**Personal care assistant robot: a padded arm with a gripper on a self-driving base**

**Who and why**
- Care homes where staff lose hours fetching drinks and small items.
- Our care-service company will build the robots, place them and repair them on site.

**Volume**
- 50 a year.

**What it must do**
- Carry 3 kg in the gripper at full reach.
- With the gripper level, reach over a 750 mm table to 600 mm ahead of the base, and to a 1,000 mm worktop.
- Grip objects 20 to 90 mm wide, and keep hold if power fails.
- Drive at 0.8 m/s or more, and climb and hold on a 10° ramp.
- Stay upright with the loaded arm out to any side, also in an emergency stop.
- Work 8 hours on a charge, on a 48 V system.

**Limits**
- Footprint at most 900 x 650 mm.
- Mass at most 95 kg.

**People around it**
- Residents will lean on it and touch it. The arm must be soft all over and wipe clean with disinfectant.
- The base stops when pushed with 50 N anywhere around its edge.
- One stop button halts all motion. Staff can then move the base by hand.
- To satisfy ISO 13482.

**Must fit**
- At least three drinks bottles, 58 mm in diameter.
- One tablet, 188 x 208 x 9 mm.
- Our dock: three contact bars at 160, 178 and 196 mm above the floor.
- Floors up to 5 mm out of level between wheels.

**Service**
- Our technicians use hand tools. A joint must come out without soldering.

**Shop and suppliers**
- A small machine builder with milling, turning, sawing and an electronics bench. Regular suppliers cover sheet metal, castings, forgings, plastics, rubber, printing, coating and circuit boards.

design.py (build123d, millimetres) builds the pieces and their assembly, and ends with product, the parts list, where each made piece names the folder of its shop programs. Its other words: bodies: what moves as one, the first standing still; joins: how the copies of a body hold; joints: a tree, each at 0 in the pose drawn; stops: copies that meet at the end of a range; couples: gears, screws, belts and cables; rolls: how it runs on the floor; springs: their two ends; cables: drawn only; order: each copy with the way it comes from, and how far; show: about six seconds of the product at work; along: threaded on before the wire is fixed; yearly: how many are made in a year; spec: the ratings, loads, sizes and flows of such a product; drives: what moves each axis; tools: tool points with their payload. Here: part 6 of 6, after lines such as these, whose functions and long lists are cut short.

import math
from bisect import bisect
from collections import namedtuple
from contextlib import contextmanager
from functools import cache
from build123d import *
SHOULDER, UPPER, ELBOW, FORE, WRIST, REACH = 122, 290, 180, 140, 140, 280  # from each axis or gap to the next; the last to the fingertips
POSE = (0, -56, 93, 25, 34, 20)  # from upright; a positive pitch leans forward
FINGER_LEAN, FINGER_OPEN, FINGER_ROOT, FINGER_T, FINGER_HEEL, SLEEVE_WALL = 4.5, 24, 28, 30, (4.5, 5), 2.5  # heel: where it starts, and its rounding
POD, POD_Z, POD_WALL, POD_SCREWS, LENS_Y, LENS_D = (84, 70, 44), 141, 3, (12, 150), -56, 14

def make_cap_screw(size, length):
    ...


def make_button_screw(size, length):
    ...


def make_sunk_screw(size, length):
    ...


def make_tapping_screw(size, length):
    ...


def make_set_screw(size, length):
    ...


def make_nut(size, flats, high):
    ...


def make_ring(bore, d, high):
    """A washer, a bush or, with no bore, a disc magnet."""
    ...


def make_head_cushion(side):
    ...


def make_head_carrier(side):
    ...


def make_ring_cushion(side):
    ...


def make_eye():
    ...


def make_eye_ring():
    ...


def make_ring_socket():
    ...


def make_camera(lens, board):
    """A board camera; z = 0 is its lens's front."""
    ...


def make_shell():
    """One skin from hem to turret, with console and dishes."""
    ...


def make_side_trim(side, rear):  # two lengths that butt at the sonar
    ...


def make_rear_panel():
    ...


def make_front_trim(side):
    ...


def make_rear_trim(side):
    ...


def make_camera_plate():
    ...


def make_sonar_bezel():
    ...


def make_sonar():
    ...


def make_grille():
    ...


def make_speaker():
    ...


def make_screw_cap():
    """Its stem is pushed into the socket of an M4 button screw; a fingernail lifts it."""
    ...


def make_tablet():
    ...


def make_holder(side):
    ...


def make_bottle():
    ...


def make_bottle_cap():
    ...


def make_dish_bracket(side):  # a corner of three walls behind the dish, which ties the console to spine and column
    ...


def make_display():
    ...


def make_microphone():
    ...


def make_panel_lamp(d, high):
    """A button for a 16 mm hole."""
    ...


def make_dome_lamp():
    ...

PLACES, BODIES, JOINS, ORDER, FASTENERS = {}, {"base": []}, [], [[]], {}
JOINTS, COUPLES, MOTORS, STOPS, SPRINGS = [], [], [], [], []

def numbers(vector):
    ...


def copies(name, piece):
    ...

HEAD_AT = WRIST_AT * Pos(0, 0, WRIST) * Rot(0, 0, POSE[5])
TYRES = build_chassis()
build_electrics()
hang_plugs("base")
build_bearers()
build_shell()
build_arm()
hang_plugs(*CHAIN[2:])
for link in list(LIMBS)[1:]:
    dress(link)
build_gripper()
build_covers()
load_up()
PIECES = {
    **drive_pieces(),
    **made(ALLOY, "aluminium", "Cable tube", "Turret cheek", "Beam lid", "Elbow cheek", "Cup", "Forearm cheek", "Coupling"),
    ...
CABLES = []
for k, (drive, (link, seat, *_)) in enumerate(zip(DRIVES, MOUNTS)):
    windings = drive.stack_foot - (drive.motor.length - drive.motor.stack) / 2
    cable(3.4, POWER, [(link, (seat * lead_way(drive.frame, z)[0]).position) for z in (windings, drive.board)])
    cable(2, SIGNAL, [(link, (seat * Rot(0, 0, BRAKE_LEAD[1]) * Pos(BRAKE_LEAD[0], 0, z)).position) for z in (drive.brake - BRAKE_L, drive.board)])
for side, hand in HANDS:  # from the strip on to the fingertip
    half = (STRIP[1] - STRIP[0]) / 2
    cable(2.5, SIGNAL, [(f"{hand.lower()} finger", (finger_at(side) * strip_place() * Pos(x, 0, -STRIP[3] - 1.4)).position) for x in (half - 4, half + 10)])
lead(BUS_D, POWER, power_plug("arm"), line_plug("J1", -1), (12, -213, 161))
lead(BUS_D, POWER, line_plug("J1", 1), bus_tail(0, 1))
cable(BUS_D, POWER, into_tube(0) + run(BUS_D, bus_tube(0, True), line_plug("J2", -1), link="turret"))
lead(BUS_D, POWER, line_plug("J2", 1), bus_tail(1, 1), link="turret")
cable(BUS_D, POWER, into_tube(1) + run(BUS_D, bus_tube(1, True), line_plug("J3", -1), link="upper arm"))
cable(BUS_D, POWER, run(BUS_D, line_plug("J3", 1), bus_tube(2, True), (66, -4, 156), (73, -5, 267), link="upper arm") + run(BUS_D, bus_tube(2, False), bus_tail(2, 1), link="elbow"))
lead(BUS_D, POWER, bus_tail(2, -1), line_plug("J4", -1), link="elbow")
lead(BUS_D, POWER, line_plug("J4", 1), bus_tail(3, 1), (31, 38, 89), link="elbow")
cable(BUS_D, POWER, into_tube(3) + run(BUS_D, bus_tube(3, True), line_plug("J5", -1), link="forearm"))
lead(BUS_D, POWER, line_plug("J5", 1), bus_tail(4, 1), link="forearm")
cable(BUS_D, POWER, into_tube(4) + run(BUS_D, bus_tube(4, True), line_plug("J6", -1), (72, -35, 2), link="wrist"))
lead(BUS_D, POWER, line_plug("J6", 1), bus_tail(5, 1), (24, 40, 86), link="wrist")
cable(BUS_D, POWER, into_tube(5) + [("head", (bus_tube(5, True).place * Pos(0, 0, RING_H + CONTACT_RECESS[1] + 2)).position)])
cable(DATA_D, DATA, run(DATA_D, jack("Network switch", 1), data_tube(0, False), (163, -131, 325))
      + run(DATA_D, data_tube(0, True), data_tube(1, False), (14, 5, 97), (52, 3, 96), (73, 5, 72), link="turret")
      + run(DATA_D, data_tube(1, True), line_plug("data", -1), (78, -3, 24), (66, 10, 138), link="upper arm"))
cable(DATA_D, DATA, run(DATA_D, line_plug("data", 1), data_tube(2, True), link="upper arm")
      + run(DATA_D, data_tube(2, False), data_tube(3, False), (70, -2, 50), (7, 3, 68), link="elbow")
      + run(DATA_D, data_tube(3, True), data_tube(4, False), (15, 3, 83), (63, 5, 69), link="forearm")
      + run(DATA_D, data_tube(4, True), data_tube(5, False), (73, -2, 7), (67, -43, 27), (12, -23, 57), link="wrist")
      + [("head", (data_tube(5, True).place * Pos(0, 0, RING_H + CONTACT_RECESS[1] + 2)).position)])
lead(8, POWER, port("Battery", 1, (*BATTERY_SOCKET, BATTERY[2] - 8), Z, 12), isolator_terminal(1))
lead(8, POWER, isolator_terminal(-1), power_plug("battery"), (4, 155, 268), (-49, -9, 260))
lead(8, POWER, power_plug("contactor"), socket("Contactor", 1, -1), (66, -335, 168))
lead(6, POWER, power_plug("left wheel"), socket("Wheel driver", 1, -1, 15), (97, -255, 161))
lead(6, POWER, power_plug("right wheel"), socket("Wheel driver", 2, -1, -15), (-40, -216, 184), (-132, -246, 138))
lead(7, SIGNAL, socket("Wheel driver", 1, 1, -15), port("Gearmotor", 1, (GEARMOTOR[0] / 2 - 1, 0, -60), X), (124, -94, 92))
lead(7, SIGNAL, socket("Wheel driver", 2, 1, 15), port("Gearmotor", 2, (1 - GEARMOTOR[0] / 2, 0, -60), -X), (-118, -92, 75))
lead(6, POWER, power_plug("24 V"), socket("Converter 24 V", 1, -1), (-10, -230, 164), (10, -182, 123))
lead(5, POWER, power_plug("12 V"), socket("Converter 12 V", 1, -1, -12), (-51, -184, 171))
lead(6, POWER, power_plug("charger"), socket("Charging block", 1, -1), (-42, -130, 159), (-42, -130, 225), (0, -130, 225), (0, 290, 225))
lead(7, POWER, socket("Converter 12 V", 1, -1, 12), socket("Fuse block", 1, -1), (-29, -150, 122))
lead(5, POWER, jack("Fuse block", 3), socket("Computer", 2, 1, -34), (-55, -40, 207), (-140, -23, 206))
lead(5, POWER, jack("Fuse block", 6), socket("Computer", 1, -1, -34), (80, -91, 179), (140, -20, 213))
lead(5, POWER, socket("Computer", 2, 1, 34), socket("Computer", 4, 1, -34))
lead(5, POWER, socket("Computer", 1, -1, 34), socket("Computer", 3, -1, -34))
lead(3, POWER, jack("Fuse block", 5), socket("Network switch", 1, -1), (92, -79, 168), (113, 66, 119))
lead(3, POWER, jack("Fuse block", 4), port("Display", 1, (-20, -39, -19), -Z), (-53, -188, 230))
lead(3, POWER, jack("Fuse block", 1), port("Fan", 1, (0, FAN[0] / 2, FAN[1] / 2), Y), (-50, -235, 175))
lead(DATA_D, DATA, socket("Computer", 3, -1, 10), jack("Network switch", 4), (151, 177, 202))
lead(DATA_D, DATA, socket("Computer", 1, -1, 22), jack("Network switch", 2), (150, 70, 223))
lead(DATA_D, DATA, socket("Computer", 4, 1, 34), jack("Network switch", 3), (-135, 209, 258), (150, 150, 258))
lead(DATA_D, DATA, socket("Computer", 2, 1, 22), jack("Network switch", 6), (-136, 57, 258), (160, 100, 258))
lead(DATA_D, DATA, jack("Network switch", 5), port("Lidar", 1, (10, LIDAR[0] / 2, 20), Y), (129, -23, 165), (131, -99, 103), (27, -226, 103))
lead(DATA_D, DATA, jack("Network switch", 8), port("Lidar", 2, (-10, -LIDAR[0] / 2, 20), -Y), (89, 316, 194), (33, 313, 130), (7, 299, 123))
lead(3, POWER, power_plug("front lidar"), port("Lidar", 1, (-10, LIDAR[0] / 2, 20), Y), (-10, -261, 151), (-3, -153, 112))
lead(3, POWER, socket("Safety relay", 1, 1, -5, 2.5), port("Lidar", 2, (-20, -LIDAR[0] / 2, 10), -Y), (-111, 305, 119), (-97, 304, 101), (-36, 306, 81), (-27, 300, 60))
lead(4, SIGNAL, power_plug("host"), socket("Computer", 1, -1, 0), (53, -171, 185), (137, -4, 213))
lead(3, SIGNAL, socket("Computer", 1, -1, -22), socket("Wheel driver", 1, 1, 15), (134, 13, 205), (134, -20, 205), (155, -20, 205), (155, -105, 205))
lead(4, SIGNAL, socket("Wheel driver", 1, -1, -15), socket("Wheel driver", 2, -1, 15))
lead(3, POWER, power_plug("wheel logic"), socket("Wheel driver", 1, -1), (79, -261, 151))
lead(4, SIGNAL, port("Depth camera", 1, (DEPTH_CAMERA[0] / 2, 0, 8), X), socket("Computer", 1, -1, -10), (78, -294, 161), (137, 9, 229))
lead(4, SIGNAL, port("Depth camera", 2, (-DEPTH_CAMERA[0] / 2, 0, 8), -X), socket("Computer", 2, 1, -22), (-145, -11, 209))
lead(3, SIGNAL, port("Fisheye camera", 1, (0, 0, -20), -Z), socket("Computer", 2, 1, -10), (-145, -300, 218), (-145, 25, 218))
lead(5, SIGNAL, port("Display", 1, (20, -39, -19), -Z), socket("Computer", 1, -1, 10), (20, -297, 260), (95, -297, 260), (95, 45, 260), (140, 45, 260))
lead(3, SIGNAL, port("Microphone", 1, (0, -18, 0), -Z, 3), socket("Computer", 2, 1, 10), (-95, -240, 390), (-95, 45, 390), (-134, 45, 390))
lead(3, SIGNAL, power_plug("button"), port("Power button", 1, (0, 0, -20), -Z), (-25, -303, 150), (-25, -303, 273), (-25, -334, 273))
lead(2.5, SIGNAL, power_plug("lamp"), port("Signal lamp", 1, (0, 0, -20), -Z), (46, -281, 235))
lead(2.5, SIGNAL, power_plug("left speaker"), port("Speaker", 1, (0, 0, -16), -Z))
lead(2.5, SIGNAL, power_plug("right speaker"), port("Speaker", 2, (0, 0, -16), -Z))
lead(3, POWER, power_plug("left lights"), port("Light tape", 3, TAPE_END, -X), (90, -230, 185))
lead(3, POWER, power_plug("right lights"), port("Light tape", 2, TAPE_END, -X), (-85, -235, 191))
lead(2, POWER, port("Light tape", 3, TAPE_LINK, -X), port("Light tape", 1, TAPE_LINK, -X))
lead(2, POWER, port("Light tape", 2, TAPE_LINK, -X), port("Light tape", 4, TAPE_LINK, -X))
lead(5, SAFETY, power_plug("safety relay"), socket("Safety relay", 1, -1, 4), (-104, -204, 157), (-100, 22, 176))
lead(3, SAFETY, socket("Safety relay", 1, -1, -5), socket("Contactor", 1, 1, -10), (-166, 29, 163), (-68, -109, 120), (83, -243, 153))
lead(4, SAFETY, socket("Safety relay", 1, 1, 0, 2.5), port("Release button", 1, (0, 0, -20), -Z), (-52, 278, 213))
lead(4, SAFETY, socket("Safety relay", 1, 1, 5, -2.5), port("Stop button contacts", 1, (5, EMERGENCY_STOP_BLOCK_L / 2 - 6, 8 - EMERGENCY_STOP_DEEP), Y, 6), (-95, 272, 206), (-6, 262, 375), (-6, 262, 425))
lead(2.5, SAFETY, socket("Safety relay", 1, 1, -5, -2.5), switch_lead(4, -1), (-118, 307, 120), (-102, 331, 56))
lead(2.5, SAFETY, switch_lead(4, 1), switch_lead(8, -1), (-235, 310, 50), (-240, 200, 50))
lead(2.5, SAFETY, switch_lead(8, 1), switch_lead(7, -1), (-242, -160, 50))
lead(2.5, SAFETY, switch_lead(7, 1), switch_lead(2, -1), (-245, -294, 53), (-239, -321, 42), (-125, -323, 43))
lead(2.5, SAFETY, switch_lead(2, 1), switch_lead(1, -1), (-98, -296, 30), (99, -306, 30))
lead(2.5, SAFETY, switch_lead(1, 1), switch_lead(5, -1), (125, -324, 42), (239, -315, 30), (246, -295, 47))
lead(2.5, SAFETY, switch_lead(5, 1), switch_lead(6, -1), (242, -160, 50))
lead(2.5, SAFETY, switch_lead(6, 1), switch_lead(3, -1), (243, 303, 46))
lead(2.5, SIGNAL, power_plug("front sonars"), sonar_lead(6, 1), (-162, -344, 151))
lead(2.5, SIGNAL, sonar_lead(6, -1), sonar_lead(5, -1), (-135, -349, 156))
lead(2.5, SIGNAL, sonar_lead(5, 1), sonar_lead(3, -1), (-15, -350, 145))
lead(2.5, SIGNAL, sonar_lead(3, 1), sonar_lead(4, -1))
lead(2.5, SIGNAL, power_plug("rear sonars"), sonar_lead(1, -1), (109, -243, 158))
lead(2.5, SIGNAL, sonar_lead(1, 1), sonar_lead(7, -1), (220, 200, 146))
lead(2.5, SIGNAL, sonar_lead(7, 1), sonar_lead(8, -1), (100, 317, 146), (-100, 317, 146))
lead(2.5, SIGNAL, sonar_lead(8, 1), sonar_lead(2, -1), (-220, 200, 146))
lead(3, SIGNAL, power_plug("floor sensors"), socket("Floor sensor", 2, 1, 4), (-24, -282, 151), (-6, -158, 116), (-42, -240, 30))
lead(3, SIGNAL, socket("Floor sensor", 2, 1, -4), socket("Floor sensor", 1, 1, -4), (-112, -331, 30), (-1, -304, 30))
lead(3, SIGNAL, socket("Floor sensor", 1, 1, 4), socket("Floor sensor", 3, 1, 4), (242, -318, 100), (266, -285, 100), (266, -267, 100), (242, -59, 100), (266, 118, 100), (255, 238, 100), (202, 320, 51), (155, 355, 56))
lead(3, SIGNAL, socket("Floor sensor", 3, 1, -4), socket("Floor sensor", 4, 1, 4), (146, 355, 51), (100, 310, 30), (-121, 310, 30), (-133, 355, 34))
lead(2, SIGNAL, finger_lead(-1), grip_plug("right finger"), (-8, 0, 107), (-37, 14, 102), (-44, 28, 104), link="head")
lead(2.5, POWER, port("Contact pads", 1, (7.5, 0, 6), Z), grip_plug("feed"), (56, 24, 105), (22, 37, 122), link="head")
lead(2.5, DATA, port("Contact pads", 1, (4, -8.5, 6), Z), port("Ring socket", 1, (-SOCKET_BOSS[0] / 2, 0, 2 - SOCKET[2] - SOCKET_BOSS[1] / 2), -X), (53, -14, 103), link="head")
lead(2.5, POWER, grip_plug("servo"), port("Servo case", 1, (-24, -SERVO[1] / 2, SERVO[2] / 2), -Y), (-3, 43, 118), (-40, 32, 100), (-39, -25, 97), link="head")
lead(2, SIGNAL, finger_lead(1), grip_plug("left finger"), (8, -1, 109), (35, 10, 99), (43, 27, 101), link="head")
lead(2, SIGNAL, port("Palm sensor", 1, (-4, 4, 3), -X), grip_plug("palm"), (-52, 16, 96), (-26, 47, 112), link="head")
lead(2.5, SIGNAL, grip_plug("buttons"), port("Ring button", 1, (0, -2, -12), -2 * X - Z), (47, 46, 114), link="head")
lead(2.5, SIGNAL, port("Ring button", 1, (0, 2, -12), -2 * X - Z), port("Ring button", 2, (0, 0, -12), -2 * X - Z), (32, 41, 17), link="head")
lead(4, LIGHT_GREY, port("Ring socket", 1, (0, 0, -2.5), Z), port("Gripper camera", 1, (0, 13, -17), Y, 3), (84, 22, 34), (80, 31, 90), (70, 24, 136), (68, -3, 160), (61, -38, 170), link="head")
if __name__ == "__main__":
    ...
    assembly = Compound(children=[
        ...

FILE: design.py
        *copies("Ring socket", make_ring_socket()),  # Ring socket
        *copies("Right head carrier", make_head_carrier(-1)),  # Right head carrier
        *copies("Right ring cushion", make_ring_cushion(-1)),  # Right ring cushion
        *copies("Head cap cushion", make_head_cushion(0)),  # Head cap cushion
        *copies("Left head cushion", make_head_cushion(1)),  # Left head cushion
        *copies("Eye keeper", make_ring(0, 12, 0.5)),  # Eye keeper
        *copies("Eye", make_eye()),  # Eye
        *copies("Magnet", make_ring(0, 6, 3)),  # Magnet
        *copies("Eye ring", make_eye_ring()),  # Eye ring
        *copies("Right head cushion", make_head_cushion(-1)),  # Right head cushion
        *copies("Left dish bracket", make_dish_bracket(1)),  # Left dish bracket
        *copies("Right dish bracket", make_dish_bracket(-1)),  # Right dish bracket
        *copies("Shell", make_shell()),  # Shell
        *copies("Display", make_display()),  # Display
        *copies("Power button", make_panel_lamp(19, 2.5)),  # Power button
        *copies("Panel nut", make_nut(16, 19, 3)),  # Panel nut
        *copies("Signal lamp", make_dome_lamp()),  # Signal lamp
        *copies("Microphone", make_microphone()),  # Microphone
        *copies("Rubber washer", make_ring(4.3, 10, 2)),  # Rubber washer
        *copies("Left side trim front", make_side_trim(1, False)),  # Left side trim front
        *copies("Left side trim rear", make_side_trim(1, True)),  # Left side trim rear
        *copies("Sonar bezel", make_sonar_bezel()),  # Sonar bezel
        *copies("Sonar", make_sonar()),  # Sonar
        *copies("Left holder", make_holder(1)),  # Left holder
        *copies("Right side trim front", make_side_trim(-1, False)),  # Right side trim front
        *copies("Right side trim rear", make_side_trim(-1, True)),  # Right side trim rear
        *copies("Right holder", make_holder(-1)),  # Right holder
        *copies("Rear panel", make_rear_panel()),  # Rear panel
        *copies("Left rear trim", make_rear_trim(1)),  # Left rear trim
        *copies("Right rear trim", make_rear_trim(-1)),  # Right rear trim
        *copies("Left front trim", make_front_trim(1)),  # Left front trim
        *copies("Speaker grille", make_grille()),  # Speaker grille
        *copies("Speaker", make_speaker()),  # Speaker
        *copies("Right front trim", make_front_trim(-1)),  # Right front trim
        *copies("Camera plate", make_camera_plate()),  # Camera plate
        *copies("Nut M3", make_nut(3, 5.5, 2.4)),  # Nut M3
        *copies("Fisheye camera", make_camera(LENS_D - 2, 22)),  # Fisheye camera
        *copies("Screw cap", make_screw_cap()),  # Screw cap
        *copies("White screw cap", make_screw_cap()),  # White screw cap
        *copies("Tablet", make_tablet()),  # Tablet
        *copies("Bottle", make_bottle()),  # Bottle
        *copies("Bottle cap", make_bottle_cap()),  # Bottle cap
        *copies("Button screw M3x8", make_button_screw(3, 8)),  # Button screw M3x8
        *copies("Button screw M4x10", make_button_screw(4, 10)),  # Button screw M4x10
        *copies("Button screw M4x25", make_button_screw(4, 25)),  # Button screw M4x25
        *copies("Button screw M6x10", make_button_screw(6, 10)),  # Button screw M6x10
        *copies("Button screw M6x16", make_button_screw(6, 16)),  # Button screw M6x16
        *copies("Cap screw M3x5", make_cap_screw(3, 5)),  # Cap screw M3x5
        *copies("Cap screw M3x6", make_cap_screw(3, 6)),  # Cap screw M3x6
        *copies("Cap screw M3x8", make_cap_screw(3, 8)),  # Cap screw M3x8
        *copies("Cap screw M3x12", make_cap_screw(3, 12)),  # Cap screw M3x12
        *copies("Cap screw M3x16", make_cap_screw(3, 16)),  # Cap screw M3x16
        *copies("Cap screw M3x35", make_cap_screw(3, 35)),  # Cap screw M3x35
        *copies("Cap screw M4x6", make_cap_screw(4, 6)),  # Cap screw M4x6
        *copies("Cap screw M4x8", make_cap_screw(4, 8)),  # Cap screw M4x8
        *copies("Cap screw M4x12", make_cap_screw(4, 12)),  # Cap screw M4x12
        *copies("Cap screw M4x16", make_cap_screw(4, 16)),  # Cap screw M4x16
        *copies("Cap screw M4x25", make_cap_screw(4, 25)),  # Cap screw M4x25
        *copies("Cap screw M4x35", make_cap_screw(4, 35)),  # Cap screw M4x35
        *copies("Cap screw M5x10", make_cap_screw(5, 10)),  # Cap screw M5x10
        *copies("Cap screw M5x16", make_cap_screw(5, 16)),  # Cap screw M5x16
        *copies("Cap screw M5x20", make_cap_screw(5, 20)),  # Cap screw M5x20
        *copies("Cap screw M5x25", make_cap_screw(5, 25)),  # Cap screw M5x25
        *copies("Cap screw M5x30", make_cap_screw(5, 30)),  # Cap screw M5x30
        *copies("Cap screw M6x16", make_cap_screw(6, 16)),  # Cap screw M6x16
        *copies("Cap screw M6x20", make_cap_screw(6, 20)),  # Cap screw M6x20
        *copies("Cap screw M6x25", make_cap_screw(6, 25)),  # Cap screw M6x25
        *copies("Cap screw M6x70", make_cap_screw(6, 70)),  # Cap screw M6x70
        *copies("Cap screw M8x20", make_cap_screw(8, 20)),  # Cap screw M8x20
        *copies("Cap screw M8x25", make_cap_screw(8, 25)),  # Cap screw M8x25
        *copies("Cap screw M8x30", make_cap_screw(8, 30)),  # Cap screw M8x30
        *copies("Set screw M6x10", make_set_screw(6, 10)),  # Set screw M6x10
        *copies("Sunk screw M8x25", make_sunk_screw(8, 25)),  # Sunk screw M8x25
        *copies("Tapping screw 2.9x9.5", make_tapping_screw(2.9, 9.5)),  # Tapping screw 2.9x9.5
        *copies("Tapping screw 2.9x13", make_tapping_screw(2.9, 13)),  # Tapping screw 2.9x13
        *copies("Tapping screw 2.9x22", make_tapping_screw(2.9, 22)),  # Tapping screw 2.9x22
        *copies("Tapping screw 3.5x13", make_tapping_screw(3.5, 13)),  # Tapping screw 3.5x13
        *copies("Tapping screw 3.5x16", make_tapping_screw(3.5, 16)),  # Tapping screw 3.5x16
    ])

product = {
    "name": "Personal care robot",
    "yearly": 50,
    "pieces": PIECES,
    "bodies": BODIES,
    "joins": JOINS,
    "joints": JOINTS,
    "stops": STOPS,
    "springs": SPRINGS,
    "couples": COUPLES,
    "drives": MOTORS,
    "tools": [{"on": "Palm-1", "at": numbers((HEAD_AT * Pos(0, 0, REACH - 40)).position), "payload_kg": 3}],
    "rolls": {"along": [0, -1, 0], "wheels": TYRES},
    "cables": CABLES,
    "order": ORDER[0],
    "show": [
        {"move": {"roll": 300, "J4": -POSE[3], "J6": -POSE[5], "left finger": FINGER_OPEN}, "seconds": 1.3},
        {"move": {"J1": 40, "J2": 70, "J3": -35, "J5": -5}, "seconds": 1.5},
        {"move": {"left finger": 8}, "seconds": 0.5},
        {"move": {"J1": -55, "J2": 35, "J3": -25, "J4": 10, "J5": 15, "J6": -45}, "seconds": 1.7},
        {"move": {"roll": 0, "J1": 0, "J2": 0, "J3": 0, "J4": 0, "J5": 0, "J6": 0, "left finger": 0}, "seconds": 1.5}],
    "spec": {"size": [580, None, None], "grams": 85000, "volts": 48, "run_hours": 8}}
